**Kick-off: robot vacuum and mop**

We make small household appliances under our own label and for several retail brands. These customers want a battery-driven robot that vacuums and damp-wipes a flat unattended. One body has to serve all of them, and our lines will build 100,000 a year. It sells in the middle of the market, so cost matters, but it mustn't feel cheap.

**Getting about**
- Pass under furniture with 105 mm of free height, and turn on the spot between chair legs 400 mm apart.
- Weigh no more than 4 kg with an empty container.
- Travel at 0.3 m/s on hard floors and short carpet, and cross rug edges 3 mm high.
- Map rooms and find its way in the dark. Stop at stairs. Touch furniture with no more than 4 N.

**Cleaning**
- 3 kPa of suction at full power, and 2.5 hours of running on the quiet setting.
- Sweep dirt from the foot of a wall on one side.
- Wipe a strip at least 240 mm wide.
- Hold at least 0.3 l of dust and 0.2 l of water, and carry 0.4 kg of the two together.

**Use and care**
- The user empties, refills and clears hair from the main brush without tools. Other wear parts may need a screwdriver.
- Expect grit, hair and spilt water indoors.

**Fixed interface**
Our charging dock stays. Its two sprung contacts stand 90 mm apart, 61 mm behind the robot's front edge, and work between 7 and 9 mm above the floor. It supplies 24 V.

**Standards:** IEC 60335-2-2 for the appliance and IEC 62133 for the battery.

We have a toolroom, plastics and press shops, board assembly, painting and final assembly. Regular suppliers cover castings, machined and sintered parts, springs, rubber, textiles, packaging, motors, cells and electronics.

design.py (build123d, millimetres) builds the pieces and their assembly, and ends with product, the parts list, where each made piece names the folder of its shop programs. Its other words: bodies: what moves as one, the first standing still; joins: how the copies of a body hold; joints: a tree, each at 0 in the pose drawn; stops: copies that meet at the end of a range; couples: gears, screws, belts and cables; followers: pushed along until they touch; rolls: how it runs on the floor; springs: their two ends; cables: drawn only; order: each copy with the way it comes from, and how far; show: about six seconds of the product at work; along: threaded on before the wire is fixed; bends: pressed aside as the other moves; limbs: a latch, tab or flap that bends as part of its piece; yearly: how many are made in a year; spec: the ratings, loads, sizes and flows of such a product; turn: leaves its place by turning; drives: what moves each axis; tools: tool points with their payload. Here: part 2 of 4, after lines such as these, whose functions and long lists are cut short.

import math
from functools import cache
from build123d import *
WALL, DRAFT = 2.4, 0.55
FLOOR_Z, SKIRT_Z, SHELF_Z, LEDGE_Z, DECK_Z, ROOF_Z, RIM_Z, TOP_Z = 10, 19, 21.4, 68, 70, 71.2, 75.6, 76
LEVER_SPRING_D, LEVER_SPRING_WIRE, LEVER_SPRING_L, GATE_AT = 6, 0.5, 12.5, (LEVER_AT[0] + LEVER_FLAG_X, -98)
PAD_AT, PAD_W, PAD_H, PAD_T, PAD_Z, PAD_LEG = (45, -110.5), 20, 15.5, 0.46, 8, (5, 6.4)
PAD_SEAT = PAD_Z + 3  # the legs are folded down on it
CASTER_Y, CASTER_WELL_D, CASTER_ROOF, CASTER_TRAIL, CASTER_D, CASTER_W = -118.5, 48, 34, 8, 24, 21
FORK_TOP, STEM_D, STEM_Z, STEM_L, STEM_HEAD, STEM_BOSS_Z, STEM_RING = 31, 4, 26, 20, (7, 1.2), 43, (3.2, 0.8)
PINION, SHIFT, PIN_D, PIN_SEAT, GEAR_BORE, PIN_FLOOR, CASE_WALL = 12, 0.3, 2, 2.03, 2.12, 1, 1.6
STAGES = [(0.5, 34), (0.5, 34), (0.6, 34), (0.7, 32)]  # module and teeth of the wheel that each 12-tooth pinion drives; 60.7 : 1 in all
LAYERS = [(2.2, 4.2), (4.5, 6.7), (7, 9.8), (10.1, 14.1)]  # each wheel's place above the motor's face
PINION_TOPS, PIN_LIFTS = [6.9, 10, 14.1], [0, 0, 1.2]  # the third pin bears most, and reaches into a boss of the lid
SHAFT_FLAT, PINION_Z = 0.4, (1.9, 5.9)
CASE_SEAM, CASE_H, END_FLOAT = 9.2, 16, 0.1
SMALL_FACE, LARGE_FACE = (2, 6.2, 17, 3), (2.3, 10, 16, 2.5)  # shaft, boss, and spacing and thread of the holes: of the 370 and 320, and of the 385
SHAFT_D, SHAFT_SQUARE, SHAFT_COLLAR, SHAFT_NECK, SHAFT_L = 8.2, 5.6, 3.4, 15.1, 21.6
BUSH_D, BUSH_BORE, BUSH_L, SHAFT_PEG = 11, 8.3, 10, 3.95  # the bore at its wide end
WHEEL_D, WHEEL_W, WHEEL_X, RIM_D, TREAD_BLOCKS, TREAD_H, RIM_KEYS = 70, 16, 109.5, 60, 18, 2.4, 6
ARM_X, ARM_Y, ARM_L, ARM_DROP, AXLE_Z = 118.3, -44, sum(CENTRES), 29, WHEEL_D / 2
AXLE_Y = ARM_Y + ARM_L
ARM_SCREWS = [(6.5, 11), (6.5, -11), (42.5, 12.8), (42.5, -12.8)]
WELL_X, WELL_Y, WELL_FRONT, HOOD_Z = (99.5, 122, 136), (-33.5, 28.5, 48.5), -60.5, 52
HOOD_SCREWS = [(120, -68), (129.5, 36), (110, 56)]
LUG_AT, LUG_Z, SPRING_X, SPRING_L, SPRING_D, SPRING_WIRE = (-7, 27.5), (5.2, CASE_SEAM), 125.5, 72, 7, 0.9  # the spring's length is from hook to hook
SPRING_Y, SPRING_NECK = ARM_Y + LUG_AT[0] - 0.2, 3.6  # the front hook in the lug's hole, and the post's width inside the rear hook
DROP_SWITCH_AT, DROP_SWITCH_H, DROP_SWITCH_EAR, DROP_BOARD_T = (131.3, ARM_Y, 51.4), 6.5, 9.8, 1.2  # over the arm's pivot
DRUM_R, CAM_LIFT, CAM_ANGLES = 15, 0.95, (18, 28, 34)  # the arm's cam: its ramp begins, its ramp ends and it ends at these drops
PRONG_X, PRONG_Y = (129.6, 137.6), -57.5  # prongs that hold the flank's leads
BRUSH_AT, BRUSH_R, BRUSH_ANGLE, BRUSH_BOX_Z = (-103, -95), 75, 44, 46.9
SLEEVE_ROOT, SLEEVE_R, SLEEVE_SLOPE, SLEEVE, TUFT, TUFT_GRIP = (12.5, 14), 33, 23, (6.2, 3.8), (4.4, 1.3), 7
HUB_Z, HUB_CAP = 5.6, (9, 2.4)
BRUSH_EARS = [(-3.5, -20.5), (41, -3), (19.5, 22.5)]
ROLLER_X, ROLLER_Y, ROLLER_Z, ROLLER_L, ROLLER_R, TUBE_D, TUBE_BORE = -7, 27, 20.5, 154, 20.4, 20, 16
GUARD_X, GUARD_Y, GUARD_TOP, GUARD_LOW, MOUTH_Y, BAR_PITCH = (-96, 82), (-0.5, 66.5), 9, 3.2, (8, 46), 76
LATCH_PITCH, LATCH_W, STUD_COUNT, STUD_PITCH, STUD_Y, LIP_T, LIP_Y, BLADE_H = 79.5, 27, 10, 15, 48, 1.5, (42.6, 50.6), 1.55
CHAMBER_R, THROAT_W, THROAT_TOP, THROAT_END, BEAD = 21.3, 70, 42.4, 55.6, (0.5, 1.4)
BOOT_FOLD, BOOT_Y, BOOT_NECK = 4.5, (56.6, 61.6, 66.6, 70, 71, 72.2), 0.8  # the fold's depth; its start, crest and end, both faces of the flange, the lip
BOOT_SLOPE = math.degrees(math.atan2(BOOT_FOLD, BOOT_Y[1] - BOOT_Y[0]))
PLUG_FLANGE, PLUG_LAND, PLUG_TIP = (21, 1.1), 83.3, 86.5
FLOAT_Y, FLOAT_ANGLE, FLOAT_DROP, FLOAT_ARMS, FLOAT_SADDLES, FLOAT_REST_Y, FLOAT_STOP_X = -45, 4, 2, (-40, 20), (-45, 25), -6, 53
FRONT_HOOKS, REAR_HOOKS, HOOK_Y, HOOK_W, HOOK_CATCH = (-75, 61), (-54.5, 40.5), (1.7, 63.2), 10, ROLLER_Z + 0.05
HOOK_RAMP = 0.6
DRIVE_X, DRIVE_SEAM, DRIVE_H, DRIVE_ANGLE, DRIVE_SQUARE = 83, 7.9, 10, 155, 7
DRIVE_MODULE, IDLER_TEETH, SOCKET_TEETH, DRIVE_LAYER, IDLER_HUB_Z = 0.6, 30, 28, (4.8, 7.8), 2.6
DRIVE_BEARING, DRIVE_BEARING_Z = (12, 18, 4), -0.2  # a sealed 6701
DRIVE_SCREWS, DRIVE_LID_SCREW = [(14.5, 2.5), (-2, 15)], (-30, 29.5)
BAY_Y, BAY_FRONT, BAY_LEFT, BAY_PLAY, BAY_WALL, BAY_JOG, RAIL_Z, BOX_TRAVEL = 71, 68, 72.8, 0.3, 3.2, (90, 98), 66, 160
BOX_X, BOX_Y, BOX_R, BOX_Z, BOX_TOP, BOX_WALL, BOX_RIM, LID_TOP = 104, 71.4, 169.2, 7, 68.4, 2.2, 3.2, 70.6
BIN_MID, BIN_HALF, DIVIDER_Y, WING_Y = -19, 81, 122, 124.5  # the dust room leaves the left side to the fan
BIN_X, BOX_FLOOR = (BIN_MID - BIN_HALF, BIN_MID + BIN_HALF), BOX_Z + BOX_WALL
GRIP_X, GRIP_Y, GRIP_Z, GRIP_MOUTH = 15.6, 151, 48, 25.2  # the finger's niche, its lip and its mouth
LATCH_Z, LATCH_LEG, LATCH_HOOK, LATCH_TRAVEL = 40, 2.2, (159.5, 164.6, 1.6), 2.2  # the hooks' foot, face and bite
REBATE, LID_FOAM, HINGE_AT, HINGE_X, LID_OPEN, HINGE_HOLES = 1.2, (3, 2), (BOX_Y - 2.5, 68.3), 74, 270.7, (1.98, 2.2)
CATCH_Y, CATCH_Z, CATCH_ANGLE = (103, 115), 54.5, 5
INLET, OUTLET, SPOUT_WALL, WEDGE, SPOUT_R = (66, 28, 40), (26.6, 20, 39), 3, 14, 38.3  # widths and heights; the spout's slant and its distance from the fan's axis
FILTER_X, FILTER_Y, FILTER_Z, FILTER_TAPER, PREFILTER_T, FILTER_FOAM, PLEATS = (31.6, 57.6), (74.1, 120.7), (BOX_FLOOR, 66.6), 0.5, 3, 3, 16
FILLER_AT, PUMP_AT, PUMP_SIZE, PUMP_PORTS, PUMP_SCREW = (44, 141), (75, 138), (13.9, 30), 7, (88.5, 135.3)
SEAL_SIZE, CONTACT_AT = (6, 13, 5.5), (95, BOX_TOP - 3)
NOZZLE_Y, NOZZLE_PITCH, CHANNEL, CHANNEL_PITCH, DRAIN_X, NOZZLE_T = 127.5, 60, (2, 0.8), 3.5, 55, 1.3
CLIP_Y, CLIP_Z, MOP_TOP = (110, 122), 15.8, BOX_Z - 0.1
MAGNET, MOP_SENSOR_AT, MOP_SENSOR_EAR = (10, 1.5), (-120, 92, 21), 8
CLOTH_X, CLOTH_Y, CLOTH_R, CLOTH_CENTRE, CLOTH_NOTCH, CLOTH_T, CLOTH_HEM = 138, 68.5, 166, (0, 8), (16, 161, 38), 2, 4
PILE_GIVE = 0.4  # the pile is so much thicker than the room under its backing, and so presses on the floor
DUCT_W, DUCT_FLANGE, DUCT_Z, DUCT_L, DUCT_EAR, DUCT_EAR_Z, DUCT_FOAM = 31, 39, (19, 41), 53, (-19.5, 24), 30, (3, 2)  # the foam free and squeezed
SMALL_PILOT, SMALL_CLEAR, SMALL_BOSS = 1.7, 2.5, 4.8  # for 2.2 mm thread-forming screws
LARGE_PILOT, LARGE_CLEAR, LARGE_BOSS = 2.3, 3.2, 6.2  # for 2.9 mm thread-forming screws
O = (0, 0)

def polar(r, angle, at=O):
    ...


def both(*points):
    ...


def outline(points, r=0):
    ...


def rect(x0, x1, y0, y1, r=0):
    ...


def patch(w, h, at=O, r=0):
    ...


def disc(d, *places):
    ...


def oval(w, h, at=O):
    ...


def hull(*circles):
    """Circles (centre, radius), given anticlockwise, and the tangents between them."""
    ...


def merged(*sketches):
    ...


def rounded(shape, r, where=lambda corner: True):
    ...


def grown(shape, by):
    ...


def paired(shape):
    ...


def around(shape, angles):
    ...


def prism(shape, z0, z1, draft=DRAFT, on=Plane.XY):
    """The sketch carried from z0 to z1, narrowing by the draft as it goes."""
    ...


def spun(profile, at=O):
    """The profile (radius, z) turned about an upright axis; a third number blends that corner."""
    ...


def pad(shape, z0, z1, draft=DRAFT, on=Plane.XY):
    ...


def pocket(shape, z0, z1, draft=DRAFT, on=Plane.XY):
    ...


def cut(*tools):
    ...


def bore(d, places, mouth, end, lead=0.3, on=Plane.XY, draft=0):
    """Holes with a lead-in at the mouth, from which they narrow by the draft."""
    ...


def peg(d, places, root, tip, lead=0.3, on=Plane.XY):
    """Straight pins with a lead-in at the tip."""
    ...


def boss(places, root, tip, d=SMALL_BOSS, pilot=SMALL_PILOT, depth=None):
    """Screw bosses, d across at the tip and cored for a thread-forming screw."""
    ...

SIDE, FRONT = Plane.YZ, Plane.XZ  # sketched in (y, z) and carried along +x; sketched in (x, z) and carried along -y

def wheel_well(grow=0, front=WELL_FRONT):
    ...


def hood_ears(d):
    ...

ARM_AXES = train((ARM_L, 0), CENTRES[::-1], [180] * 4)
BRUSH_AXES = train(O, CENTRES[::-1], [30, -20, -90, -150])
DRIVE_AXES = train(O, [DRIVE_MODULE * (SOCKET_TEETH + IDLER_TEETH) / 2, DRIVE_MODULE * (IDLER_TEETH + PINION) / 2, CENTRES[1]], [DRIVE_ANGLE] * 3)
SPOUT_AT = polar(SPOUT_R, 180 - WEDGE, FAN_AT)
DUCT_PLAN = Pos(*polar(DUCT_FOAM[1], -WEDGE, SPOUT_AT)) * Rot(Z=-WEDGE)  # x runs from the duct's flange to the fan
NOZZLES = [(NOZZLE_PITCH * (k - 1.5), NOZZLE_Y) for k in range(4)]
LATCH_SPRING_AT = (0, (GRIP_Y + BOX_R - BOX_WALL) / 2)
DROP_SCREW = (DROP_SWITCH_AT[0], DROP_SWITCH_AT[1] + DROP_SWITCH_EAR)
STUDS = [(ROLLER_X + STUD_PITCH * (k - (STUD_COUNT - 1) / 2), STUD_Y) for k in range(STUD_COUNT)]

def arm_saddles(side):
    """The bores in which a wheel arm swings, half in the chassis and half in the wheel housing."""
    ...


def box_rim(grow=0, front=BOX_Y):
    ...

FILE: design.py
def make_charging_pad(folded=True):
    """A flat contact whose face is z = 0; a leg stands up from each long side, and is folded down inside the chassis."""
    (leg_w, leg_h), outer = PAD_LEG, 2 * PAD_T
    top = PAD_SEAT - PAD_Z + outer if folded else leg_h + 2
    fold = leg_h - top + 2 * outer - math.pi / 2 * 1.5 * PAD_T
    with BuildPart() as contact:
        reliefs = merged(*[patch(leg_w + 2, 2 * outer, (0, side * PAD_H / 2)) for side in (1, -1)])
        pad(patch(PAD_W, PAD_H, r=1) - reliefs, 0, PAD_T, 0)
        loop = rect(-PAD_H / 2, PAD_H / 2, 0, top, outer) - rect(PAD_T - PAD_H / 2, PAD_H / 2 - PAD_T, PAD_T, top - PAD_T, PAD_T)
        opening = patch(PAD_H - 2 * fold, outer + 1, (0, top)) if folded else rect(-PAD_H, PAD_H, leg_h, top)
        pad(loop - opening, -leg_w / 2, leg_w / 2, 0, SIDE)
    return contact.part


# ================================================================ gears and gear cases
# Teeth, pins and pegs get a PTFE-filled synthetic grease for plastics before each case is closed.
@cache
def toothed(module, count, shift):
    """Involute spur teeth, 20 degrees, with backlash for moulded wheels; one tooth points along +x."""
    pitch, pressure = module * count / 2, math.radians(20)
    base, root, tip = pitch * math.cos(pressure), pitch + module * (shift - 1.25), pitch + module * (shift + 0.9)
    involute = lambda angle: math.tan(angle) - angle
    half = lambda r: math.degrees((math.pi / 2 + 2 * shift * math.tan(pressure) - 0.08) / count + involute(pressure) - involute(math.acos(min(base / r, 1))))
    middle = (2 * max(base, root) + tip) / 3
    with BuildLine() as tooth:
        for side in (1, -1):
            ThreePointArc(*[polar(r, side * half(r)) for r in (root, middle, tip)])
        Line(polar(tip, -half(tip)), polar(tip, half(tip)))
        Line(polar(root, half(root)), polar(root, 360 / count - half(root)))
    with BuildSketch() as sketch:
        make_face([edge.rotate(Axis.Z, 360 * k / count) for k in range(count) for edge in tooth.edges()])
    return sketch.sketch


def shaft_flat(d, play=0):
    return rect(d / 2 - SHAFT_FLAT + play, d, -d, d)


def shaft_pinion(d):
    """The flat of the motor's shaft drives it, and retaining compound fills the play."""
    with BuildPart() as pinion:
        pad(toothed(STAGES[0][0], PINION, SHIFT) - (disc(d + 0.04) - shaft_flat(d, 0.02)), *PINION_Z, 0)
    return pinion.part


def make_motor_pinion():
    return shaft_pinion(SMALL_FACE[0])


def make_roller_pinion():
    return shaft_pinion(LARGE_FACE[0])


def cluster_gear(stage, lead=0.3):
    """The wheel of one stage and the pinion of the next, from z = 0."""
    (low, high), top = LAYERS[stage], PINION_TOPS[stage]
    with BuildPart() as gear:
        pad(toothed(*STAGES[stage], -SHIFT), 0, high - low, 0)
        pad(toothed(STAGES[stage + 1][0], PINION, SHIFT), high - low, top - low, 0)
        bore(GEAR_BORE, [O], 0, top - low, lead)
    return gear.part


def make_first_gear():
    return cluster_gear(0)


def make_second_gear():
    return cluster_gear(1)


def make_third_gear():
    return cluster_gear(2, 0)


def make_output_gear():
    """The last wheel with its hollow shaft, which points to -z and ends in a square."""
    width = LAYERS[3][1] - LAYERS[3][0]
    with BuildPart() as gear:
        pad(toothed(*STAGES[3], -SHIFT), 0, width, 0)
        pocket(disc(15.6) - disc(8.4), width, 2.2, 1)
        pad(disc(SHAFT_D + 1.3), 0, -SHAFT_COLLAR)
        pad(disc(SHAFT_D), -SHAFT_COLLAR, -SHAFT_NECK)
        pad(patch(SHAFT_SQUARE, SHAFT_SQUARE, r=0.5), -SHAFT_NECK, -SHAFT_L, 0.5)
        pocket(disc(4.1), width, 10.5 - SHAFT_L, 0.5)
        bore(LARGE_PILOT, [O], -SHAFT_L, 9 - SHAFT_L)
    return gear.part


def make_bush():
    """Its bore has the draft of the moulded shaft, so that the play is 0.1 from end to end; the wide end lies toward the gear."""
    with BuildPart() as bush:
        pad(disc(BUSH_D + 0.08), 0, BUSH_L, 0)
        pocket(disc(BUSH_BORE), 0, BUSH_L)
    return bush.part


def tray(plan, seam, face, wall=CASE_WALL, draft=DRAFT):
    """One half of a gear case, open at the seam; plan(grow) is its outline."""
    pad(plan(0), seam, face, draft)
    pocket(plan(-wall), seam, face + math.copysign(wall, seam - face))


def motor_screws(axes, face=SMALL_FACE):
    """The motor's two tapped holes lie square to its first mesh."""
    (x0, y0), (x1, y1) = axes[-1], axes[-2]
    heading = math.degrees(math.atan2(y1 - y0, x1 - x0))
    return heading, [polar(face[2] / 2, heading + side * 90, axes[-1]) for side in (1, -1)]


def motor_seat(axes, face=SMALL_FACE):
    """The motor's boss sets the first mesh; the screws only hold it."""
    bore(face[1] + 0.1, [axes[-1]], 0, CASE_WALL)
    bore(face[3] + 0.3, motor_screws(axes, face)[1], CASE_WALL, 0, 0)


def lower_seats(axes):
    """Thrust bosses under the three cluster gears, and the blind seats of their pins."""
    for at, (low, _), lift in zip(axes[3:0:-1], LAYERS, PIN_LIFTS):
        pad(disc(4.2, at), 1, low - 0.15)
        bore(PIN_SEAT, [at], low - 0.15, PIN_FLOOR + lift)


def upper_seats(axes):
    for at, top, lift in zip(axes[3:0:-1], PINION_TOPS, PIN_LIFTS):
        pad(disc(4.2, at), CASE_H - 1, top + 0.15)
        if lift:
            pad(disc(5.4, at), CASE_H, CASE_H + lift, 10)
        bore(PIN_SEAT, [at], top + 0.15, CASE_H - PIN_FLOOR + lift + 0.2)


def bush_seat(at, mouth, floor):
    """A drafted lead, then a straight land that grips the bush."""
    land = floor + math.copysign(3, mouth - floor)
    bore(BUSH_D + 2 * abs(land - mouth) * math.tan(math.radians(DRAFT)), [at], mouth, land, draft=DRAFT)
    bore(BUSH_D, [at], land, floor, 0)


def arm_plan(grow):
    motor, axle = ARM_AXES[-1], ARM_AXES[0]
    return merged(disc(2 * (DRUM_R + grow), motor), disc(28.8 + 2 * grow, axle), rect(0, ARM_L, -12.7 - grow, 12.7 + grow))


def arm_ribs():
    return patch(1.2, 26.6, (37, 0)) - patch(2, 24, (37, 0))


@cache
def make_left_arm_case():
    """The gear case is the swing arm: x runs from the motor to the axle, z outward from the motor's face."""
    axle, bush_top = ARM_AXES[0], LAYERS[3][0] - SHAFT_COLLAR - END_FLOAT
    with BuildPart() as case:
        tray(arm_plan, CASE_SEAM, 0, draft=1)
        pad(disc(5.4, *ARM_SCREWS), CASE_SEAM, 0.4)
        pad(arm_ribs(), CASE_SEAM, 0.4, 1)
        bore(SMALL_PILOT, ARM_SCREWS, CASE_SEAM, 2)
        add(spun([(12.4, 0), (14.7, 0), (14.4, -18.9), (14, -18.9), (13.95, -22.3), (12.65, -22.3)]))
        motor_seat(ARM_AXES)
        lower_seats(ARM_AXES)
        pad(disc(14.6, axle), 0, bush_top)
        pad(disc(14.6, axle), 0, bush_top - BUSH_L - 1.2)
        bush_seat(axle, bush_top, bush_top - BUSH_L)
        bore(SHAFT_D + 0.8, [axle], 0, -6, 0)
        pad(hull(((-3.5, 13.5), 3), (LUG_AT, 3)) - disc(28), LUG_Z[1], LUG_Z[0])
        bore(2.4, [LUG_AT], LUG_Z[1], LUG_Z[0])
    return case.part


def make_right_arm_case():
    with BuildPart() as case:
        add(make_left_arm_case())
        mirror(about=Plane.XZ, mode=Mode.REPLACE)
    return case.part


def make_arm_lid():
    """A cam on its drum presses the drop switch once the wheel is 20 of its 25 mm down; there are two, so that it fits either side."""
    foot, top, end = [90 + angle for angle in CAM_ANGLES]
    cam = outline([polar(DRUM_R - 1, foot), polar(DRUM_R - 0.05, foot), polar(DRUM_R + CAM_LIFT, top), polar(DRUM_R + CAM_LIFT, end), polar(DRUM_R - 1, end + 6)])
    with BuildPart() as lid:
        pad(arm_plan(0), CASE_SEAM, CASE_H)
        cut(spun([(14, CASE_H), (15.4, CASE_H), (15.4, CASE_H - 1.4)]) & prism(rect(-20, 3, -20, 20), 0, 20, 0))
        cut(spun([(13.3, CASE_H), (14.8, CASE_H), (14.8, CASE_H - 1.5)], ARM_AXES[0]) & prism(rect(ARM_L - 5, ARM_L + 20, -20, 20), 0, 20, 0))
        pad(merged(cam, cam.mirror(Plane.XZ), arm_ribs()), CASE_SEAM, CASE_H - 1.5)
        pocket(arm_plan(-CASE_WALL), CASE_SEAM, CASE_H - CASE_WALL)
        pad(disc(6.8, *ARM_SCREWS), CASE_SEAM, CASE_H - 1)
        pocket(disc(4.7, *ARM_SCREWS), CASE_H, CASE_SEAM + 1.8)
        bore(SMALL_CLEAR, ARM_SCREWS, CASE_SEAM + 1.8, CASE_SEAM, 0)
        upper_seats(ARM_AXES)
        pad(disc(7.6, ARM_AXES[0]), CASE_H - 1, LAYERS[3][1] + END_FLOAT)
        peg(SHAFT_PEG, [ARM_AXES[0]], CASE_H - 1, CASE_H - 5.5)
        shoulder = WELL_X[2] + 0.1 - ARM_X
        pad(disc(10.4), CASE_H, shoulder)
        peg(8, [O], shoulder, shoulder + 2.6)
        pocket(disc(4.8), CASE_H - CASE_WALL, shoulder + 1)
    return lid.part


def brush_plan(grow):
    output, third, second, first, motor = BRUSH_AXES
    return hull((output, 14 + grow), (motor, 14 + grow), (first, 11 + grow), (second, 11 + grow), (third, 12.7 + grow))


def brush_ears():
    middle = (14, -2)
    return merged(*[hull((at, 3), (middle, 3)) for at in BRUSH_EARS]) - brush_plan(-1)


def make_brush_case():
    """The upper half of the side brush's gearbox; z points down from the motor's face."""
    with BuildPart() as case:
        tray(brush_plan, CASE_SEAM, 0)
        pad(brush_ears(), CASE_SEAM, CASE_SEAM - 2, 0)
        bore(SMALL_CLEAR, BRUSH_EARS, CASE_SEAM - 2, CASE_SEAM)
        motor_seat(BRUSH_AXES)
        lower_seats(BRUSH_AXES)
        pad(disc(6.6), 1, LAYERS[3][0] - END_FLOAT)
        peg(SHAFT_PEG, [O], LAYERS[3][0] - END_FLOAT, LAYERS[3][0] + 3)
        pocket(disc(3), 0, LAYERS[3][0] - 2)
    return case.part


def make_brush_lid():
    bush_top = LAYERS[3][1] + SHAFT_COLLAR + END_FLOAT
    with BuildPart() as lid:
        tray(brush_plan, CASE_SEAM, CASE_H)
        pad(brush_ears(), CASE_SEAM, CASE_SEAM + 2, 0)
        bore(SMALL_CLEAR, BRUSH_EARS, CASE_SEAM, CASE_SEAM + 2)
        upper_seats(BRUSH_AXES)
        pad(disc(14.8), CASE_H - 1, bush_top + BUSH_L + 1.2)
        bush_seat(O, CASE_H - CASE_WALL, bush_top + BUSH_L)
        bore(SHAFT_D + 0.8, [O], bush_top, bush_top + BUSH_L + 2, 0)
    return lid.part


def drive_plan(grow):
    low, high = DRIVE_SCREWS
    return hull((O, 11.1 + grow), (low, 3.4 + grow), (high, 3.4 + grow), (DRIVE_LID_SCREW, 3.4 + grow), (DRIVE_AXES[-1], 14 + grow))


def make_drive_case():
    """The roller's gear case: its origin is on the roller's axis, z outward from the motor's face."""
    (_, outer, width), seat = DRIVE_BEARING, DRIVE_BEARING_Z
    with BuildPart() as case:
        tray(drive_plan, DRIVE_SEAM, 0)
        pad(disc(5.2, *DRIVE_SCREWS, DRIVE_LID_SCREW), 1, DRIVE_SEAM)
        bore(SMALL_CLEAR, DRIVE_SCREWS, DRIVE_SEAM, 0)
        bore(SMALL_PILOT, [DRIVE_LID_SCREW], DRIVE_SEAM, 1.5)
        motor_seat(DRIVE_AXES, LARGE_FACE)
        for at, top in ((DRIVE_AXES[1], IDLER_HUB_Z), (DRIVE_AXES[2], LAYERS[0][0])):
            pad(disc(4.2, at), 1, top - 0.15)
            bore(PIN_SEAT, [at], top - 0.15, PIN_FLOOR)
        for z in (seat + width + 0.3, seat - 1.2):
            pad(disc(outer + 3.2), 1, z)
        bore(outer - 0.06, [O], seat + width + 0.3, seat)
        bore(outer - 1.8, [O], seat, seat - 2, 0)
    return case.part


def make_drive_lid():
    with BuildPart() as lid:
        pad(drive_plan(0), DRIVE_SEAM, DRIVE_H, 0)
        bore(SMALL_CLEAR, [*DRIVE_SCREWS, DRIVE_LID_SCREW], DRIVE_H, DRIVE_SEAM)
        bore(PIN_SEAT, DRIVE_AXES[1:3], DRIVE_SEAM, DRIVE_H - PIN_FLOOR + 0.15)
        bore(3.8, [O], DRIVE_SEAM, DRIVE_H)
    return lid.part


def make_idler():
    with BuildPart() as idler:
        pad(toothed(DRIVE_MODULE, IDLER_TEETH, -SHIFT), *DRIVE_LAYER, 0)
        pad(disc(5.6), DRIVE_LAYER[0], IDLER_HUB_Z)
        bore(GEAR_BORE, [O], IDLER_HUB_Z, DRIVE_LAYER[1])
    return idler.part


def make_socket_gear():
    (low, high), (inner, _, width) = DRIVE_LAYER, DRIVE_BEARING
    with BuildPart() as gear:
        pad(toothed(DRIVE_MODULE, SOCKET_TEETH, SHIFT), low, high, 0)
        pad(disc(inner + 1.4), low, DRIVE_BEARING_Z + width, 0)
        pad(disc(inner + 0.04), low, DRIVE_BEARING_Z, 0)
        pad(disc(inner + 0.04), DRIVE_BEARING_Z, -2.5, 3)
        peg(3.6, [O], high, DRIVE_H)
        pocket(patch(DRIVE_SQUARE + 0.3, DRIVE_SQUARE + 0.3, r=0.5), -2.5, high - 2.2, 0.5)
        pocket(patch(DRIVE_SQUARE + 1.1, DRIVE_SQUARE + 1.1, r=1.5), -2.5, -2, 45)
    return gear.part


# ================================================================ wheels and caster
WHEEL_Z = (WHEEL_X - WHEEL_W / 2 - ARM_X, WHEEL_X + WHEEL_W / 2 - ARM_X)
AXLE_END = LAYERS[3][0] - SHAFT_L


def rim_plan():
    return disc(RIM_D) + around(patch(2, 3, (RIM_D / 2, 0)), range(0, 360, 360 // RIM_KEYS))

def make_wheel_hub():
    with BuildPart() as hub:
        pad(rim_plan(), *WHEEL_Z)
        pocket(disc(RIM_D - 6), WHEEL_Z[1], AXLE_END)
        pocket(disc(RIM_D - 6), WHEEL_Z[0], AXLE_END - 2)
        pad(around(rect(4, RIM_D / 2 - 2, -0.75, 0.75), range(0, 360, 360 // RIM_KEYS)), AXLE_END, AXLE_END + 5.5)
        pad(disc(11), AXLE_END, LAYERS[3][0] - SHAFT_NECK - 0.1)
        pocket(patch(SHAFT_SQUARE + 0.1, SHAFT_SQUARE + 0.1, r=0.5), LAYERS[3][0] - SHAFT_NECK, AXLE_END, 0.5)
        pocket(patch(SHAFT_SQUARE + 1.1, SHAFT_SQUARE + 1.1, r=1), LAYERS[3][0] - SHAFT_NECK, LAYERS[3][0] - SHAFT_NECK - 0.6, 45)
        bore(LARGE_CLEAR, [O], AXLE_END - 2, AXLE_END, 0)
    return hub.part


def make_tyre():
    """Two rows of blocks, each standing beside the other's gaps; it is moulded onto the hub's keyed rim."""
    pitch, middle = 360 / TREAD_BLOCKS, sum(WHEEL_Z) / 2
    with BuildPart() as tyre:
        for edge, start in zip(WHEEL_Z, (90, 90 + pitch / 2)):
            block = outline([polar(30, -0.3 * pitch), polar(38, -0.22 * pitch), polar(38, 0.22 * pitch), polar(30, 0.3 * pitch)]) & disc(WHEEL_D)
            pad(disc(WHEEL_D - 2 * TREAD_H) + around(block, [start + k * pitch for k in range(TREAD_BLOCKS)]), middle, edge)
        pocket(rim_plan(), *WHEEL_Z)
    return tyre.part


@cache
def make_left_wheel_housing():
    """It closes the arm's saddles, roofs the tyre, stops the arm both ways and anchors the spring."""
    x0, x1, _ = WELL_X
    arch = lambda r: prism(disc(2 * r, (AXLE_Y, AXLE_Z)), x0 - 5, x1 + 5, 0, SIDE)
    post_y, spring_z = SPRING_Y + SPRING_L - 3.4, AXLE_Z + LUG_AT[1]
    with BuildPart() as housing:
        pad(wheel_well(2.95), AXLE_Z, HOOD_Z + 2.4)
        add(prism(rect(x0 - 2.2, x1 - 1, -40, 50), HOOD_Z, 75) & arch(38.2))
        pad(hood_ears(8) - wheel_well(1), AXLE_Z, AXLE_Z + WALL)
        pocket(wheel_well(0.5), AXLE_Z, HOOD_Z)
        cut(prism(rect(x0 + 0.2, x1 - 3.4, -40, 50), HOOD_Z - 1, 75) & arch(36.3))
        bore(LARGE_CLEAR, HOOD_SCREWS, AXLE_Z + WALL, AXLE_Z)
        cut(*arm_saddles(1))
        pad(patch(6, 3, (ARM_X + CASE_SEAM, AXLE_Y)), HOOD_Z, AXLE_Z + 14.45)
        pocket(rect(SPRING_X - 2.6, SPRING_X + 2.6, ARM_Y - 10.6, ARM_Y + 8.2), HOOD_Z, HOOD_Z + 3, 0)
        pad(rect(SPRING_X - 3, SPRING_X + 3, post_y, post_y + 3, 1) + rect(SPRING_X - 0.8, SPRING_X + 0.8, post_y + 2, post_y + 6), HOOD_Z + 1, spring_z - 1)
        pad(rect(SPRING_X - SPRING_NECK / 2, SPRING_X + SPRING_NECK / 2, post_y + 0.05, post_y + 2.8, 1.2), spring_z - 1, DECK_Z - 0.5)  # the deck keeps the hook on it
        pocket(rect(SPRING_X, DROP_SWITCH_AT[0] + 3.1, ARM_Y - 6.6, ARM_Y + 6.6), HOOD_Z, HOOD_Z + 3, 0)
        seat = DROP_SWITCH_AT[2] + DROP_SWITCH_H
        pad(disc(SMALL_BOSS, DROP_SCREW), HOOD_Z + 1, seat)
        bore(SMALL_PILOT, [DROP_SCREW], seat, HOOD_Z)
        pad(merged(*[patch(1.8, 4, (x, PRONG_Y)) for x in PRONG_X]), HOOD_Z + 1, DECK_Z - 0.5)
    return housing.part


def make_right_wheel_housing():
    with BuildPart() as housing:
        add(make_left_wheel_housing())
        mirror(about=Plane.YZ, mode=Mode.REPLACE)
    return housing.part


def coil(d, wire, length):
    with BuildPart() as spring:
        pad(disc(d) - disc(d - 2 * wire), 0, length, 0)
    return spring.part


def make_wheel_spring():
    return coil(SPRING_D, SPRING_WIRE, SPRING_L)


def make_lever_spring():
    return coil(LEVER_SPRING_D, LEVER_SPRING_WIRE, LEVER_SPRING_L)


def fork_bowl(grow=0):
    return spun([(0, 6.5 - grow), (21.9 + grow, 6.5 - grow, 12 + grow), (22.2 + grow, FORK_TOP), (0, FORK_TOP)])


def fork_pin_hole(side):
    """A tight hole in the hood's cheek, and a way to it through the bowl."""
    cheek = CASTER_W / 2
    return SIDE.location * spun([(0, side * cheek), (1.47, side * cheek), (1.47, side * (cheek + 3.5)), (1.8, side * (cheek + 3.9)), (1.9, side * 25), (0, side * 25)], (CASTER_TRAIL, CASTER_D / 2))


def make_caster_fork():
    """A bowl with a hood for the roller; its origin is on the floor under the swivel."""
    half, axle = CASTER_W / 2 + 0.6, (0, CASTER_TRAIL)
    hood = lambda grow: rect(-half - grow, half + grow, -10, 30) & disc(56 + 2 * grow, (0, 22.8))
    cheeks = prism(patch(35, 21, (0, CASTER_TRAIL - 1), 7) & disc(43.4), 20, 5, 2) & prism(disc(32, (CASTER_TRAIL, 22.2)), -20, 20, 0, SIDE)
    with BuildPart() as fork:
        add(fork_bowl())
        add(fork_bowl(0.6) & prism(merged(*[rect(x - 0.7, x + 0.7, -30, -3) for x in (-9, 0, 9)]), FORK_TOP, 0))
        add(cheeks)
        cut(fork_bowl(-2) - prism(hood(2.2), 5, STEM_Z + 1.2))
        pocket(hood(0), 5, STEM_Z - 1.2)
        pad(disc(9.4), STEM_Z + 1, STEM_Z + 2.2)
        pad(disc(8), STEM_Z + 1, CASTER_ROOF - 0.1)
        bore(STEM_D - 0.06, [O], STEM_Z, CASTER_ROOF)
        pocket(disc(STEM_HEAD[0] + 0.4), STEM_Z - 1.3, STEM_Z, 0)
        pocket(patch(2 * half + 2.4, 8, axle), 5, 8.5)
        pocket(patch(2 * half + 6.6, 4.6, axle), 5, 9.5)
        cut(fork_pin_hole(1), fork_pin_hole(-1))
    return fork.part


def make_caster_roller():
    half, r = CASTER_W / 2, CASTER_D / 2
    with BuildPart() as roller:
        with BuildSketch(Plane.XZ):
            with BuildLine():
                ThreePointArc((r - 2, -half), (r, 0), (r - 2, half))
                Polyline((r - 2, half), (0, half), (0, -half), (r - 2, -half))
            make_face()
        revolve(axis=Axis.Z)
        for side in (1, -1):
            pocket(disc(17.2) - disc(6.6), side * half, side * 1.1)
            bore(3.4, [O], side * half, 0, draft=DRAFT)
    return roller.part


STEM_PROFILE = [(0, -STEM_HEAD[1]), (STEM_HEAD[0] / 2 - 0.3, -STEM_HEAD[1]), (STEM_HEAD[0] / 2, 0.3 - STEM_HEAD[1]), (STEM_HEAD[0] / 2, 0), (STEM_D / 2, 0),
                (STEM_D / 2, STEM_L - 0.4), (STEM_D / 2 - 0.4, STEM_L), (0, STEM_L)]
STEM_GROOVE = (STEM_RING[0], STEM_BOSS_Z - STEM_Z, STEM_BOSS_Z - STEM_Z + 1.3)  # for a 3.2 x 0.8 O-ring, which lets a hand pull the caster out


def make_caster_stem():
    with BuildPart() as stem:
        add(spun(STEM_PROFILE))
        pocket(disc(STEM_D + 1) - disc(STEM_GROOVE[0]), *STEM_GROOVE[1:], 0)
    return stem.part


# ================================================================ side brush
ARM_SLOPE = Pos(SLEEVE_ROOT[0], 0, SLEEVE_ROOT[1]) * Rot(Y=SLEEVE_SLOPE)  # x runs down along a sleeve
SLEEVE_L = (SLEEVE_R - SLEEVE_ROOT[0]) / math.cos(math.radians(SLEEVE_SLOPE))
BRUSH_SHAFT_END = BRUSH_BOX_Z - LAYERS[3][1] - SHAFT_L


def sleeve_z(r):
    return SLEEVE_ROOT[1] - (r - SLEEVE_ROOT[0]) * math.tan(math.radians(SLEEVE_SLOPE))


def straight_tufts(length):
    tuft = ARM_SLOPE * prism(rect(SLEEVE_L - TUFT_GRIP, SLEEVE_L + length, -TUFT[0] / 2, TUFT[0] / 2), -TUFT[1] / 2, TUFT[1] / 2, 0)
    return [Rot(Z=angle) * tuft for angle in (0, 120, 240)]


def make_brush_hub():
    """A dome with three sleeves and a finger tab; its origin is on the floor."""
    (r, z), top = SLEEVE_ROOT, BRUSH_SHAFT_END + SHAFT_L - SHAFT_NECK - 0.1
    with BuildPart() as hub:
        add(spun([(0, HUB_Z), (r - 0.5, HUB_Z, 6.5), (r, z), (r - 0.1, top), (0, top)]))
        sleeves = around(rect(0, SLEEVE_R, -SLEEVE[0] / 2, SLEEVE[0] / 2), (0, 120, 240))
        tab = around(outline([(r - 2.8, -4.5), (r + 7, -0.6), (r + 7, 0.6), (r - 2.8, 4.5)]), [60])
        for plan, half in ((sleeves, SLEEVE[1] / 2), (tab, 1)):
            slope = spun([(at, sleeve_z(at) + side * half) for at, side in ((r - 2, 1), (SLEEVE_R + 2, 1), (SLEEVE_R + 2, -1), (r - 2, -1))])
            add(slope & prism(plan, 0, top, 0))
        cut(spun([(5, top + 2), (5.2, 9.6), (8.4, 9.6), (10, 11.6), (10.6, z), (10.8, top + 2)]))
        pocket(patch(SHAFT_SQUARE + 0.1, SHAFT_SQUARE + 0.1, r=0.5), top, BRUSH_SHAFT_END, 0.5)
        pocket(patch(SHAFT_SQUARE + 1.1, SHAFT_SQUARE + 1.1, r=1), top, top - 0.6, 45)
        bore(HUB_CAP[0], [O], HUB_Z, HUB_Z + HUB_CAP[1])
        pocket(disc(6.4), HUB_Z, BRUSH_SHAFT_END - 2)
        bore(LARGE_CLEAR, [O], BRUSH_SHAFT_END - 2, BRUSH_SHAFT_END, 0)
        cut(*straight_tufts(1))
    return hub.part


def make_hub_cap():
    """A soft cup that covers the hub's screw; a fingernail lifts it out."""
    d, h = HUB_CAP
    with BuildPart() as cap:
        peg(d + 0.3, [O], 0, h, 0.4)
        pocket(disc(d - 2.6), h, 1, 2)
    return cap.part


def make_brush_tuft():
    on_slope = lambda along: polar(along, -SLEEVE_SLOPE, SLEEVE_ROOT)
    slope, mouth = math.radians(SLEEVE_SLOPE), on_slope(SLEEVE_L + 0.6)
    radius = (mouth[1] - TUFT[1] / 2) / (1 - math.cos(slope))
    landing = (mouth[0] + radius * math.sin(slope), TUFT[1] / 2)
    with BuildPart() as tuft:
        with BuildLine(Plane.XZ):
            root = Line(on_slope(SLEEVE_L - TUFT_GRIP), mouth)
            RadiusArc(mouth, landing, -radius)
            Line(landing, (BRUSH_R, landing[1]))
        with BuildSketch(Plane(ARM_SLOPE * Pos(SLEEVE_L - TUFT_GRIP) * Rot(Y=90))):
            Rectangle(TUFT[1], TUFT[0])
        sweep()
    return tuft.part


# ================================================================ main roller
ROLLER_ENDS = (ROLLER_X - ROLLER_L / 2, ROLLER_X + ROLLER_L / 2)


def chamber(r, low, flare):
    """The roller chamber's section: a half round on two nearly upright walls."""
    half = disc(2 * r, (ROLLER_Y, ROLLER_Z)) & rect(-50, 100, ROLLER_Z, 100)
    return half + outline([(ROLLER_Y - r - flare, low), (ROLLER_Y + r + flare, low), (ROLLER_Y + r, ROLLER_Z), (ROLLER_Y - r, ROLLER_Z)])


def chamber_room():
    x0, x1 = ROLLER_ENDS
    return prism(chamber(CHAMBER_R, GUARD_TOP - 1, 0.15), x0 - 5, x1 + 5, 0, SIDE) & prism(rect(x0 - 2.1, x1 + 2.1, -10, 70), GUARD_TOP - 1, 50)


def throat_bore():
    return prism(patch(THROAT_W - 4.8, THROAT_TOP - ROLLER_Z - 4.2, (ROLLER_X, (THROAT_TOP + ROLLER_Z) / 2), 2), -THROAT_END, -ROLLER_Y, on=FRONT)


def make_roller_housing():
    """It floats on two arms, and carries roller, gear case and guard."""
    (x0, x1), axis = ROLLER_ENDS, (ROLLER_Y, ROLLER_Z)
    with BuildPart() as housing:
        pad(chamber(CHAMBER_R + 2.8, GUARD_TOP, -0.15), x0 - 6, x1 + 6, 0, SIDE)
        ends = rect(x0 - 4.2, x1 + 4.2, -10, 70)
        add(prism(ends, ROLLER_Z, 50) + prism(ends, ROLLER_Z, 0), mode=Mode.INTERSECT)
        for z in (ROLLER_Z + 10.2, GUARD_TOP):
            pad(rect(GUARD_X[0] + 0.2, x0 - 3, ROLLER_Y - 10.2, ROLLER_Y + 10.2, 1), ROLLER_Z, z)
        pad(rect(ROLLER_X - THROAT_W / 2, ROLLER_X + THROAT_W / 2, ROLLER_Y + 3, THROAT_END), ROLLER_Z, THROAT_TOP)
        for z in (THROAT_TOP + BEAD[0], ROLLER_Z - BEAD[0]):
            pad(patch(THROAT_W + 2 * BEAD[0], BEAD[1], (ROLLER_X, THROAT_END - BEAD[1] / 2)), ROLLER_Z, z)
        ledges = [*[rect(x - 6, x + 6, 49, 63) for x in REAR_HOOKS], *[rect(x - 6, x + 6, 1.9, 5) for x in FRONT_HOOKS]]
        pad(merged(*ledges), ROLLER_Z, ROLLER_Z - 2.2)
        pad(merged(*[rect(x - 0.9, x + 0.9, 49, 61) for x in REAR_HOOKS]), ROLLER_Z, ROLLER_Z + 5)
        for x, saddle in zip(FLOAT_ARMS, FLOAT_SADDLES):
            out = math.copysign(1, saddle - x)
            for z in (ROLLER_Z + 3, ROLLER_Z - 3):
                pad(rect(x - 2, x + 2, FLOAT_Y - 4, 5.5), ROLLER_Z, z)
            pad(rect(min(x, x + out * 3.1), max(x, x + out * 3.1), FLOAT_Y - 4, FLOAT_Y + 4), ROLLER_Z - 1.5, ROLLER_Z + 1.5, 0)
            peg(5, [(FLOAT_Y, ROLLER_Z)], x, saddle + out * 2, on=SIDE)
        cut(chamber_room(), throat_bore())
        pocket(rect(GUARD_X[0] + 2.1, x0, ROLLER_Y - 8.2, ROLLER_Y + 8.2), GUARD_TOP, ROLLER_Z + 7.9)
        pocket(disc(11, axis) + outline([(ROLLER_Y - 5.7, 8), (ROLLER_Y + 5.7, 8), (ROLLER_Y + 5.5, ROLLER_Z), (ROLLER_Y - 5.5, ROLLER_Z)]), x1, x1 + 6, 0, SIDE)
        screws = [(ROLLER_Y + y, ROLLER_Z + z) for y, z in DRIVE_SCREWS]
        pad(disc(5.2, *screws), x1 + 3, DRIVE_X, on=SIDE)
        bore(SMALL_PILOT, screws, DRIVE_X, x1 + 4.5, on=SIDE)
    return housing.part


def make_pivot_cap():
    with BuildPart() as cap:
        pad(oval(21.4, 5.4), 0, 2, 0)
        bore(SMALL_CLEAR, both((8, 0)), 2, 0, 0)
    return cap.part


def boot_section(out, r=None):
    return patch(THROAT_W + 2 * out, THROAT_TOP - ROLLER_Z + 2 * out, r=r or 2 + out)


def boot_bores():
    start, crest, end, _, face, lip = [y - THROAT_END for y in BOOT_Y]
    neck = boot_section(BOOT_NECK - 1)
    return [prism(boot_section(-0.3, 0.2), -4.2, 0, 0), prism(boot_section(BEAD[0] - 0.3, 0.5), -BEAD[1] - 0.1, 0, 0), prism(neck, 0, face, 0),
            *[prism(neck, z, crest, -BOOT_SLOPE) for z in (start, end)], prism(neck, face, lip, -64)]


def make_throat_boot():
    """A sleeve behind the throat's bead, a fold that takes up the roller's float, a neck that the bay's wall holds still, and a lip
    that the box presses 0.5 back and the suction holds on it; z runs rearward from the throat's end."""
    start, crest, end, flange, face, lip = [y - THROAT_END for y in BOOT_Y]
    with BuildPart() as boot:
        pad(boot_section(1.4), start, -4.2, 1)
        pad(boot_section(BOOT_NECK), end, flange, 0)
        pad(boot_section(BOOT_NECK + 3), flange, face, 0)
        pad(boot_section(BOOT_NECK + 1.2), face, lip, -62)
        for z in (start, end):
            pad(boot_section(BOOT_NECK), z, crest, -BOOT_SLOPE)
        cut(*boot_bores())
    return boot.part


def roller_plug():
    """Flange and keyed spigot; the spigot points to -z, and is cemented into the tube."""
    pad(disc(PLUG_FLANGE[0]), 0, PLUG_FLANGE[1], 0)
    pad(disc(TUBE_BORE - 0.1) + patch(1.9, 1.9, (TUBE_BORE / 2, 0)), 0, -3, 0)
    pad(disc(TUBE_BORE - 0.1), -3, -9, 1)
    pocket(disc(TUBE_BORE - 4), -9, -0.4)


def make_drive_plug():
    """Its square is tapered at the tip, so that the roller tilts out by hand once the guard is off."""
    land, tip = PLUG_LAND - ROLLER_ENDS[1], PLUG_TIP - ROLLER_ENDS[1]
    with BuildPart() as plug:
        roller_plug()
        pad(patch(DRIVE_SQUARE + 0.15, DRIVE_SQUARE + 0.15, r=0.6), PLUG_FLANGE[1], land)
        pad(patch(DRIVE_SQUARE - 0.2, DRIVE_SQUARE - 0.2, r=1), land, tip, 8)
        pocket(disc(3.6), -0.4, land)
    return plug.part


def make_idle_plug():
    with BuildPart() as plug:
        roller_plug()
        pad(disc(7), -0.4, -8)
        pad(disc(5), PLUG_FLANGE[1], 3.4)
        bore(2.98, [O], 3.4, -8)
    return plug.part


def make_bearing_cap():
    """It holds the 623 bearing; z runs outward from the end of the tube."""
    with BuildPart() as cap:
        pad(patch(15.7, 15.7, r=3), 2.4, 9.5)
        bore(9.94, [O], 2.4, 7.4)
        pocket(disc(7.5), 7.4, 8.4, 0)
    return cap.part


def hook_width(x):
    return prism(patch(HOOK_W, 200, (x, 0)), GUARD_TOP - 3, HOOK_CATCH + 4)


def make_roller_guard():
    (x0, x1), (y0, y1), (m0, m1), under = ROLLER_ENDS, GUARD_Y, MOUTH_Y, GUARD_TOP - 2.2
    latches = [ROLLER_X + side * LATCH_PITCH / 2 for side in (-1, 1)]
    with BuildPart() as guard:
        pad(rect(*GUARD_X, y0, y1, 6), GUARD_TOP, under)
        chamfer(guard.faces().sort_by(Axis.Z)[0].edges(), 1.2)
        pad(rect(x0 - 3.6, x1 + 4, m0 - 3.6, m1 + 4.4, 1.5), under, GUARD_LOW, 12)
        pocket(rect(x0 - 1.6, x1 + 1.6, m0 - 1.2, m1 + 1.2), GUARD_TOP, GUARD_LOW, 11)
        pad(merged(*[rect(ROLLER_X + side * BAR_PITCH / 2 - 1.25, ROLLER_X + side * BAR_PITCH / 2 + 1.25, m0 - 1, m1 + 1) for side in (1, -1)]), GUARD_LOW, GUARD_LOW + 2, 0)
        peg(3.1, STUDS, GUARD_LOW, GUARD_LOW - LIP_T - 0.3)
        pocket(merged(rect(GUARD_X[0] + 2, x0 - 5, 28, 43), rect(x1 + 5.5, GUARD_X[1] - 2, 28, 43)), under, under + 0.4, 0)
        pocket(merged(*[rect(x - LATCH_W / 2, x + LATCH_W / 2, y1 - 9, HOOK_Y[1] + 0.15) for x in latches]), under, GUARD_TOP, 0)
        pad(merged(*[rect(x - LATCH_W / 2 + 1, x + LATCH_W / 2 - 1, HOOK_Y[1] + 0.15, y1 - 0.8) for x in latches]), under + 1.3, under - 1.5, 8)
        pad(rect(x0 - 8.4, x0 - 6, ROLLER_Y - 5, ROLLER_Y + 5), GUARD_TOP, ROLLER_Z - 7.9)

        # hooks onto the housing's ledges; their 45 degree ramps let go when the two grips are pulled
        hook = [(0.15, GUARD_TOP), (1.9, GUARD_TOP), (1.5, HOOK_CATCH + 3), (0.5, HOOK_CATCH + 3), (-0.8, HOOK_CATCH + 0.9), (-0.8, HOOK_CATCH + HOOK_RAMP), (0, HOOK_CATCH - 0.2)]
        for y, outward, places in zip(HOOK_Y, (-1, 1), (FRONT_HOOKS, REAR_HOOKS)):
            for x in places:
                add(prism(outline([(y + outward * out, z) for out, z in hook]), x - HOOK_W, x + HOOK_W, 0, SIDE) & hook_width(x))
    return guard.part


def make_guard_lip():
    """A strip on the guard's studs, with a blade that reaches the floor behind the roller."""
    (x0, x1), (y0, y1) = ROLLER_ENDS, LIP_Y
    with BuildPart() as lip:
        pad(rect(x0 + 1, x1 - 1, y0, y1, 0.5) - disc(3.2, *STUDS), 0, LIP_T, 0)
        pad(rect(x0 + 1.5, x1 - 1.5, y0 + 0.1, y0 + 1.5), 0, -BLADE_H, 15)
    return lip.part


# ================================================================ dust and water box, mop
def box_plan(inset=0):
    (x0, x1), y0, y1, x = BIN_X, BOX_Y + inset, WING_Y + inset, BOX_X - inset
    steps = outline([(x0 + inset, y0), (x1 - inset, y0), (x1 - inset, y1), (x, y1), (x, 200), (-x, 200), (-x, y1), (x0 + inset, y1)])
    return rounded(steps & disc(2 * (BOX_R - inset)), 1.5, lambda corner: abs(corner.X) > 30)


def bin_sides(shape):
    """The sketch, drawn outward from the left wall of the dust room, on both its walls."""
    return Pos(BIN_MID, 0) * paired(Pos(BIN_HALF, 0) * shape)


def grip_plan(grow=0):
    return rect(-GRIP_X - grow, GRIP_X + grow, GRIP_Y - grow, 200)


def grip_mouth():
    return prism(rect(-GRIP_MOUTH / 2, GRIP_MOUTH / 2, GRIP_Y + 12, 175), BOX_TOP, GRIP_Z)


def contact_notch():
    return prism(patch(10.3, 8, (CONTACT_AT[0], WING_Y + 1)), BOX_TOP, CONTACT_AT[1] - 3.1)


def box_rooms():
    """Dust room with the filter's two ribs, tank, the pump's dry cell and the finger's niche."""
    (x0, x1), rear = BIN_X, box_plan(BOX_WALL)
    ribs = [patch(1.6, 10, (FILTER_X[0] - 0.9, y)) for y in FILTER_Y]
    dust = rect(x0 + BOX_WALL, x1 - BOX_WALL, BOX_Y + BOX_WALL, DIVIDER_Y - 0.8) - ribs
    tank = (rear & rect(-BOX_X, x1 - BOX_WALL, DIVIDER_Y + 1.8, 200)) - grip_plan(BOX_WALL)
    cell = rear & rect(x1, BOX_X, WING_Y + BOX_WALL, 200)
    heel = spun([(BOX_R - 9.4, BOX_Z), (BOX_R + 1, BOX_Z), (BOX_R + 1, BOX_Z + 10.4)])
    return [prism(room, BOX_TOP, BOX_FLOOR) - heel for room in (dust, tank, cell, rear & grip_plan())]


def knuckles(x0, x1, root):
    for side in (1, -1):
        pad(disc(4.7, HINGE_AT) + root, BIN_MID + side * x0, BIN_MID + side * x1, 0, SIDE)


def lid_seat(inset=0):
    return rect(BIN_X[0] + 1 + inset, BIN_X[1] - 1 - inset, BOX_Y + 1 + inset, DIVIDER_Y + 0.5 - inset, 1)


def outlet_face(grow=0):
    w, z0, z1 = OUTLET
    return rect(SPOUT_AT[1] - w / 2 - grow, SPOUT_AT[1] + w / 2 + grow, z0 - grow, z1 + grow, 2 + grow)


def box_ports():
    """Inlet and outlet."""
    w, z0, z1 = INLET
    return [prism(rect(ROLLER_X - w / 2, ROLLER_X + w / 2, z0, z1, 3), 5 - BOX_Y, -BOX_Y - 4, 0, FRONT), prism(outlet_face(), BIN_X[1] - 3.2, BAY_LEFT + 5, -DRAFT, SIDE)]


def pump_ports():
    """Outlet and inlet."""
    return [(PUMP_AT[0], PUMP_AT[1] + side * PUMP_PORTS / 2) for side in (-1, 1)]


def seal_plan(grow=0):
    w, length, _ = SEAL_SIZE
    return Rot(Z=90) * oval(length + 2 * grow, w + 2 * grow)


def water_ways():
    """From the tank to the pump; and from the pump through two forks, by ways of equal length, to the four nozzles."""
    w, rows = CHANNEL[0], [NOZZLE_Y + k * CHANNEL_PITCH for k in range(3)]
    run = lambda x0, x1, y: oval(abs(x1 - x0) + w, w, ((x0 + x1) / 2, y))
    link = lambda x, k: rect(x - w / 2, x + w / 2, rows[k], rows[k + 1])
    branches = paired(run(NOZZLE_PITCH / 2, 1.5 * NOZZLE_PITCH, rows[0]) + link(NOZZLE_PITCH, 0))
    return merged(branches, run(-NOZZLE_PITCH, NOZZLE_PITCH, rows[1]), link(0, 1), run(0, PUMP_AT[0], rows[2]), run(DRAIN_X, *pump_ports()[1]))


def make_box_tub():
    """0.43 l for dust and filter in front and 0.27 l of water behind; the tank's rim is one flat face for the weld.
    It hangs by its rim on the bay's walls. The outlet's spout is cut on a slant, so that it meets its gasket only in the last 4 mm."""
    (x0, x1), seat = BIN_X, LATCH_Z - LEVER_SPRING_L
    with BuildPart() as tub:
        pad(box_plan(), BOX_TOP, BOX_Z)
        cut(spun([(BOX_R - 6, BOX_Z), (BOX_R + 1, BOX_Z), (BOX_R + 1, BOX_Z + 7)]))
        rim = (box_rim() & disc(2 * BOX_R)) - rect(x0 + 1.6, x1 - 1.6, 0, 200) - rect(1 - BOX_X, BOX_X - 1, WING_Y + 1, 200)
        pad(rim - bin_sides(rect(0, 7.5, CATCH_Y[0] - 1, CATCH_Y[1] + 4)), BOX_TOP, RAIL_Z - 0.1)
        add(prism(outlet_face(SPOUT_WALL), x1 - 1, BAY_LEFT, on=SIDE) - prism(DUCT_PLAN * rect(-DUCT_FOAM[1], 20, -30, 30), 0, BOX_TOP, 0))
        cut(*box_rooms(), *box_ports(), grip_mouth(), contact_notch())
        pocket(lid_seat(), BOX_TOP, BOX_TOP - REBATE, 0)

        # the lid's hinge and the beads for its catches, and the barbs and guides for the mop plate's clips
        knuckles(HINGE_X + 0.2, HINGE_X + 5, rect(HINGE_AT[0], BOX_Y + 1, HINGE_AT[1] - 2.35, HINGE_AT[1]))
        pocket(disc(HINGE_HOLES[1], HINGE_AT), x0, x1, 0, SIDE)
        pad(bin_sides(outline([(-1, CATCH_Z), (1.1, CATCH_Z), (1.1, CATCH_Z + 0.5), (-1, CATCH_Z + 4)])), -CATCH_Y[0] - 2.6, -CATCH_Y[1] + 2.6, 0, FRONT)
        pad(bin_sides(outline([(-1, CLIP_Z - 2.4), (0.3, CLIP_Z - 0.5), (0.3, CLIP_Z), (-1, CLIP_Z)])), -CLIP_Y[0] + 1, -CLIP_Y[1] - 1, 0, FRONT)
        pad(bin_sides(rect(-1, 2, CLIP_Y[0] - 2, CLIP_Y[0] - 0.2) + rect(-1, 2, CLIP_Y[1] + 0.2, WING_Y + 1)), CLIP_Z, BOX_Z)

        # the post of the latch's spring, the pump's socket and screw boss, and the water's ways under the floor
        pad(patch(1.6, 8.6, LATCH_SPRING_AT) + patch(8.6, 1.6, LATCH_SPRING_AT), BOX_FLOOR - 0.5, seat)
        pad(disc(4.9, LATCH_SPRING_AT), BOX_FLOOR - 0.5, (seat + LATCH_Z - LATCH_TRAVEL) / 2)
        pad(Pos(*PUMP_AT) * seal_plan(1.6), BOX_FLOOR - 0.5, BOX_FLOOR + SEAL_SIZE[2])
        pocket(Pos(*PUMP_AT) * seal_plan(0.05), BOX_FLOOR + SEAL_SIZE[2], BOX_FLOOR)
        pocket(Pos(*PUMP_AT) * seal_plan(0.6), BOX_FLOOR + SEAL_SIZE[2], BOX_FLOOR + SEAL_SIZE[2] - 0.6, 45)
        boss([PUMP_SCREW], BOX_FLOOR - 0.5, BOX_TOP - 1.8, depth=8)
        pocket(water_ways(), BOX_Z, BOX_Z + CHANNEL[1], 0)
        bore(1.6, [*pump_ports(), (DRAIN_X, pump_ports()[1][1])], BOX_FLOOR, BOX_Z + CHANNEL[1], 0)
    return tub.part


def nozzle_plan(grow=0):
    x, y0, y1 = NOZZLES[-1][0] + 3 + grow, NOZZLE_Y - 2.4 - grow, pump_ports()[1][1] + 2.5 + grow
    half = [(x, y0), (x, y0 + 5.5 + 1.5 * grow), (PUMP_AT[0] + 2 + grow / 2, y1)]
    return outline(half + [(-x, y) for x, y in reversed(half)], 2)


def make_nozzle_strip():
    """Welded under the tub, it closes the water's ways; its four nozzles reach through the mop plate to the cloth."""
    with BuildPart() as strip:
        pad(nozzle_plan(), BOX_Z, BOX_Z - NOZZLE_T, 0)
        pad(disc(4, *NOZZLES), BOX_Z - NOZZLE_T, 2 * CLOTH_T + 0.1, 15)
        bore(1, NOZZLES, BOX_Z, 2 * CLOTH_T + 0.1, 0)
    return strip.part


def catch_windows():
    return prism(bin_sides(rect(0, 3, CATCH_Z - 0.05, CATCH_Z + 3.5)), -CATCH_Y[0] - 2.2, -CATCH_Y[1] + 2.2, 0, FRONT)


def make_dust_lid():
    """A loop on each side snaps over a bead of the tub. It swings right round, and lies against the tub's front wall when it is open."""
    (y0, y1), low = CATCH_Y, CATCH_Z - 4
    with BuildPart() as lid:
        pad(rect(BIN_X[0] - 1.7, BIN_X[1] + 1.7, BOX_Y, DIVIDER_Y + 0.6, 1.5), BOX_TOP, LID_TOP, 0)
        rim = lid_seat(LID_FOAM[0] + 0.5) - rect(FILTER_X[0] - 3, BOX_X, BOX_Y, DIVIDER_Y)
        pad(rim - grown(rim, -1.4), BOX_TOP, BOX_TOP - 3, 3)
        knuckles(HINGE_X - 5, HINGE_X - 0.2, rect(HINGE_AT[0], BOX_Y + 1, BOX_TOP, LID_TOP))
        pocket(disc(HINGE_HOLES[0], HINGE_AT), *BIN_X, 0, SIDE)
        loop = outline([(0.25, BOX_TOP), (0.42, low + 1.6), (1.6, low), (3, low), (3, low + 1.2), (1.7, low + 2.6), (1.7, BOX_TOP)])
        pad(bin_sides(loop), -y0, -y1, 0, FRONT)
        cut(catch_windows())
    return lid.part


def make_lid_gasket():
    return flat_cut(lid_seat(0.2) - lid_seat(LID_FOAM[0] + 0.2), LID_FOAM[1])


def filler_plan(r, reach, tab):
    return hull((O, r), ((-reach, 0), tab))

def make_tank_lid():
    """A flat plate, welded on the tank's rim; it roofs the niche too, and guides the latch's hooks."""
    foot, face, _ = LATCH_HOOK
    with BuildPart() as lid:
        pad(box_rim() & disc(2 * BOX_R) & rect(-200, BIN_X[1], DIVIDER_Y + 0.9, 200), BOX_TOP, LID_TOP, 0)
        pocket(paired(rect(GRIP_X - LATCH_LEG - 0.4, GRIP_X - 0.2, foot - 0.2, face + 0.15)), BOX_TOP, LID_TOP, 0)
        pad(Pos(*FILLER_AT) * filler_plan(12, 16, 6), BOX_TOP, BOX_TOP - 1.6)
        pocket(Pos(*FILLER_AT) * filler_plan(10.2, 16, 4.2), LID_TOP, LID_TOP - 1.7, 0)
        bore(14, [FILLER_AT], LID_TOP - 1.7, BOX_TOP - 2)
        pad(paired(rect(24, 48, DIVIDER_Y + 2, DIVIDER_Y + 3.4) + rect(GRIP_X + BOX_WALL + 0.2, GRIP_X + BOX_WALL + 1.6, GRIP_Y + 3, GRIP_Y + 11)), BOX_TOP, BOX_TOP - 2, 3)
    return lid.part


def make_pump_cover():
    """Pump and contact block are fitted to it and wired on the bench; it lowers the pump into its socket, and one screw frees them all."""
    d, h = PUMP_SIZE
    top = BOX_FLOOR + SEAL_SIZE[2] + h
    with BuildPart() as cover:
        pad(box_rim() & disc(2 * BOX_R) & rect(BIN_X[1] + 0.3, 200, WING_Y, 200), BOX_TOP, LID_TOP, 0)
        pad(disc(d + 3.7, PUMP_AT), BOX_TOP, top - 4)
        bore(d - 0.03, [PUMP_AT], top - 4, top, draft=DRAFT)
        pocket(disc(d - 0.1, PUMP_AT) - patch(1.4, d + 1, PUMP_AT), top, BOX_TOP, 0.7)
        pocket(Pos(*PUMP_AT) * Rot(Z=-40) * rect(4, 10, -1.8, 1.8), top - 4, BOX_TOP)
        pad(disc(7.4, PUMP_SCREW), BOX_TOP, BOX_TOP - 1.8)
        pocket(disc(4.7, PUMP_SCREW), LID_TOP, BOX_TOP - 0.2)
        bore(SMALL_CLEAR, [PUMP_SCREW], BOX_TOP - 0.2, BOX_TOP - 1.8, 0)
        pad(patch(2.4, 1.6, (CONTACT_AT[0], WING_Y + 5.3)), BOX_TOP, BOX_TOP - 4)
    return cover.part


def make_filler_plug():
    """A bead holds it in the lid, a tab pulls it out, and a pinhole lets air into the tank."""
    with BuildPart() as plug:
        pad(filler_plan(10, 11.5, 3.5) - disc(1.3), 0, 1.5, 0)
        add(spun([(7.3, 0), (7.3, -2.2), (7.7, -2.8), (6.3, -5), (5, -5), (4.9, 0)]))
    return plug.part


def make_tube_seal():
    """It is squeezed round the pump's two ports, and in their socket."""
    with BuildPart() as seal:
        pad(seal_plan(0.4), SEAL_SIZE[2], 0, 1)
        bore(2.2, [(0, side * PUMP_PORTS / 2) for side in (1, -1)], SEAL_SIZE[2], 0)
    return seal.part


def latch_room():
    x = GRIP_X - 0.3 - LATCH_LEG
    return prism(rect(-x, x, GRIP_Y - 2, 175), BOX_TOP, LATCH_Z + 2.4)


def make_box_latch():
    """A sprung stirrup whose two hooks stand behind the top frame's rim: a finger presses its pad down, and pulls on the niche's lip."""
    (foot, face, bite), x = LATCH_HOOK, GRIP_X - 0.3
    with BuildPart() as latch:
        pad(rect(-x, x, GRIP_Y + 0.3, face + 1.3, 0.5), BOX_TOP, LATCH_Z)
        cut(latch_room())
        hook = outline([(foot, BOX_TOP), (face, BOX_TOP), (face, ROOF_Z + bite), (face - 0.8, ROOF_Z + bite), (foot, ROOF_Z - 0.8)])
        for side in (1, -1):
            pad(hook, side * (x - LATCH_LEG + 0.1), side * (x - 0.1), 0, SIDE)
        pad(disc(4.6, LATCH_SPRING_AT), LATCH_Z, LATCH_Z - (LEVER_SPRING_L - LATCH_TRAVEL) / 2, 2)
    return latch.part


def flat_cut(shape, thickness):
    with BuildPart() as sheet:
        pad(shape, 0, thickness, 0)
    return sheet.part


def filter_face(inset):
    (y0, y1), (z0, z1) = FILTER_Y, FILTER_Z
    return rect(y0 + inset, y1 - inset, z0 + inset, z1 - inset, 0.5)


def make_prefilter():
    return flat_cut(filter_face(2.3), PREFILTER_T)


def make_filter_gasket():
    return flat_cut(filter_face(0.4) - filter_face(0.4 + FILTER_FOAM), FILTER_FOAM)


def make_inlet_flap():
    w, z0, z1 = INLET
    return flat_cut(rect(ROLLER_X - w / 2 - 2, ROLLER_X + w / 2 + 2, z0 - 2, z1 + 7, 2), 0.5)


def cloth_plan(inset=0):
    flat, y, mouth = CLOTH_NOTCH
    notch = outline([(-flat, y), (flat, y), (2 * mouth - flat, y + 20), (flat - 2 * mouth, y + 20)])
    shape = rounded((rect(-CLOTH_X, CLOTH_X, CLOTH_Y, 200) & disc(2 * CLOTH_R, CLOTH_CENTRE)) - notch, 6, lambda corner: abs(corner.X) > 1)
    return grown(shape, -inset) if inset else shape


def make_cloth_backing():
    return flat_cut(cloth_plan(), CLOTH_T)


def make_cloth_pile():
    return flat_cut(cloth_plan(CLOTH_HEM), CLOTH_T + PILE_GIVE)


def make_mop_plate():
    """Two clips with 45 degree ramps hold it under the box, and the nozzles locate it; a magnet in it tells the robot that it is on."""
    low, top, catch = 2 * CLOTH_T, MOP_TOP, CLIP_Z + 0.05
    with BuildPart() as plate:
        pad(cloth_plan(3), low, top, 0)
        pocket(nozzle_plan(0.4), top, top - NOZZLE_T, 0)
        bore(4.4, NOZZLES, top - NOZZLE_T, low)
        bore(MAGNET[0] + 0.1, [MOP_SENSOR_AT[:2]], top, top - MAGNET[1])
        pocket(bin_sides(rect(-2.5, 0.5, *CLIP_Y)), low, top, 0)
        clip = outline([(0.5, top), (1.8, top), (1.65, catch + 2.6), (0.6, catch + 2.6), (-0.3, catch + 0.9), (-0.3, catch + HOOK_RAMP), (0.4, catch - 0.1)])
        add(prism(bin_sides(clip), -CLIP_Y[0], -CLIP_Y[1], 0, FRONT) & prism(rect(-BOX_X, BOX_X, *CLIP_Y), top, catch + 3))
    return plate.part


# ================================================================ air path and board
def duct_section(grow=0, r=3.5):
    return rect(-DUCT_W / 2 - grow, DUCT_W / 2 + grow, DUCT_Z[0] - grow, DUCT_Z[1] + grow, r)


def duct_bore():
    return prism(duct_section(-1.8, 2), 0, DUCT_L - 1.8)
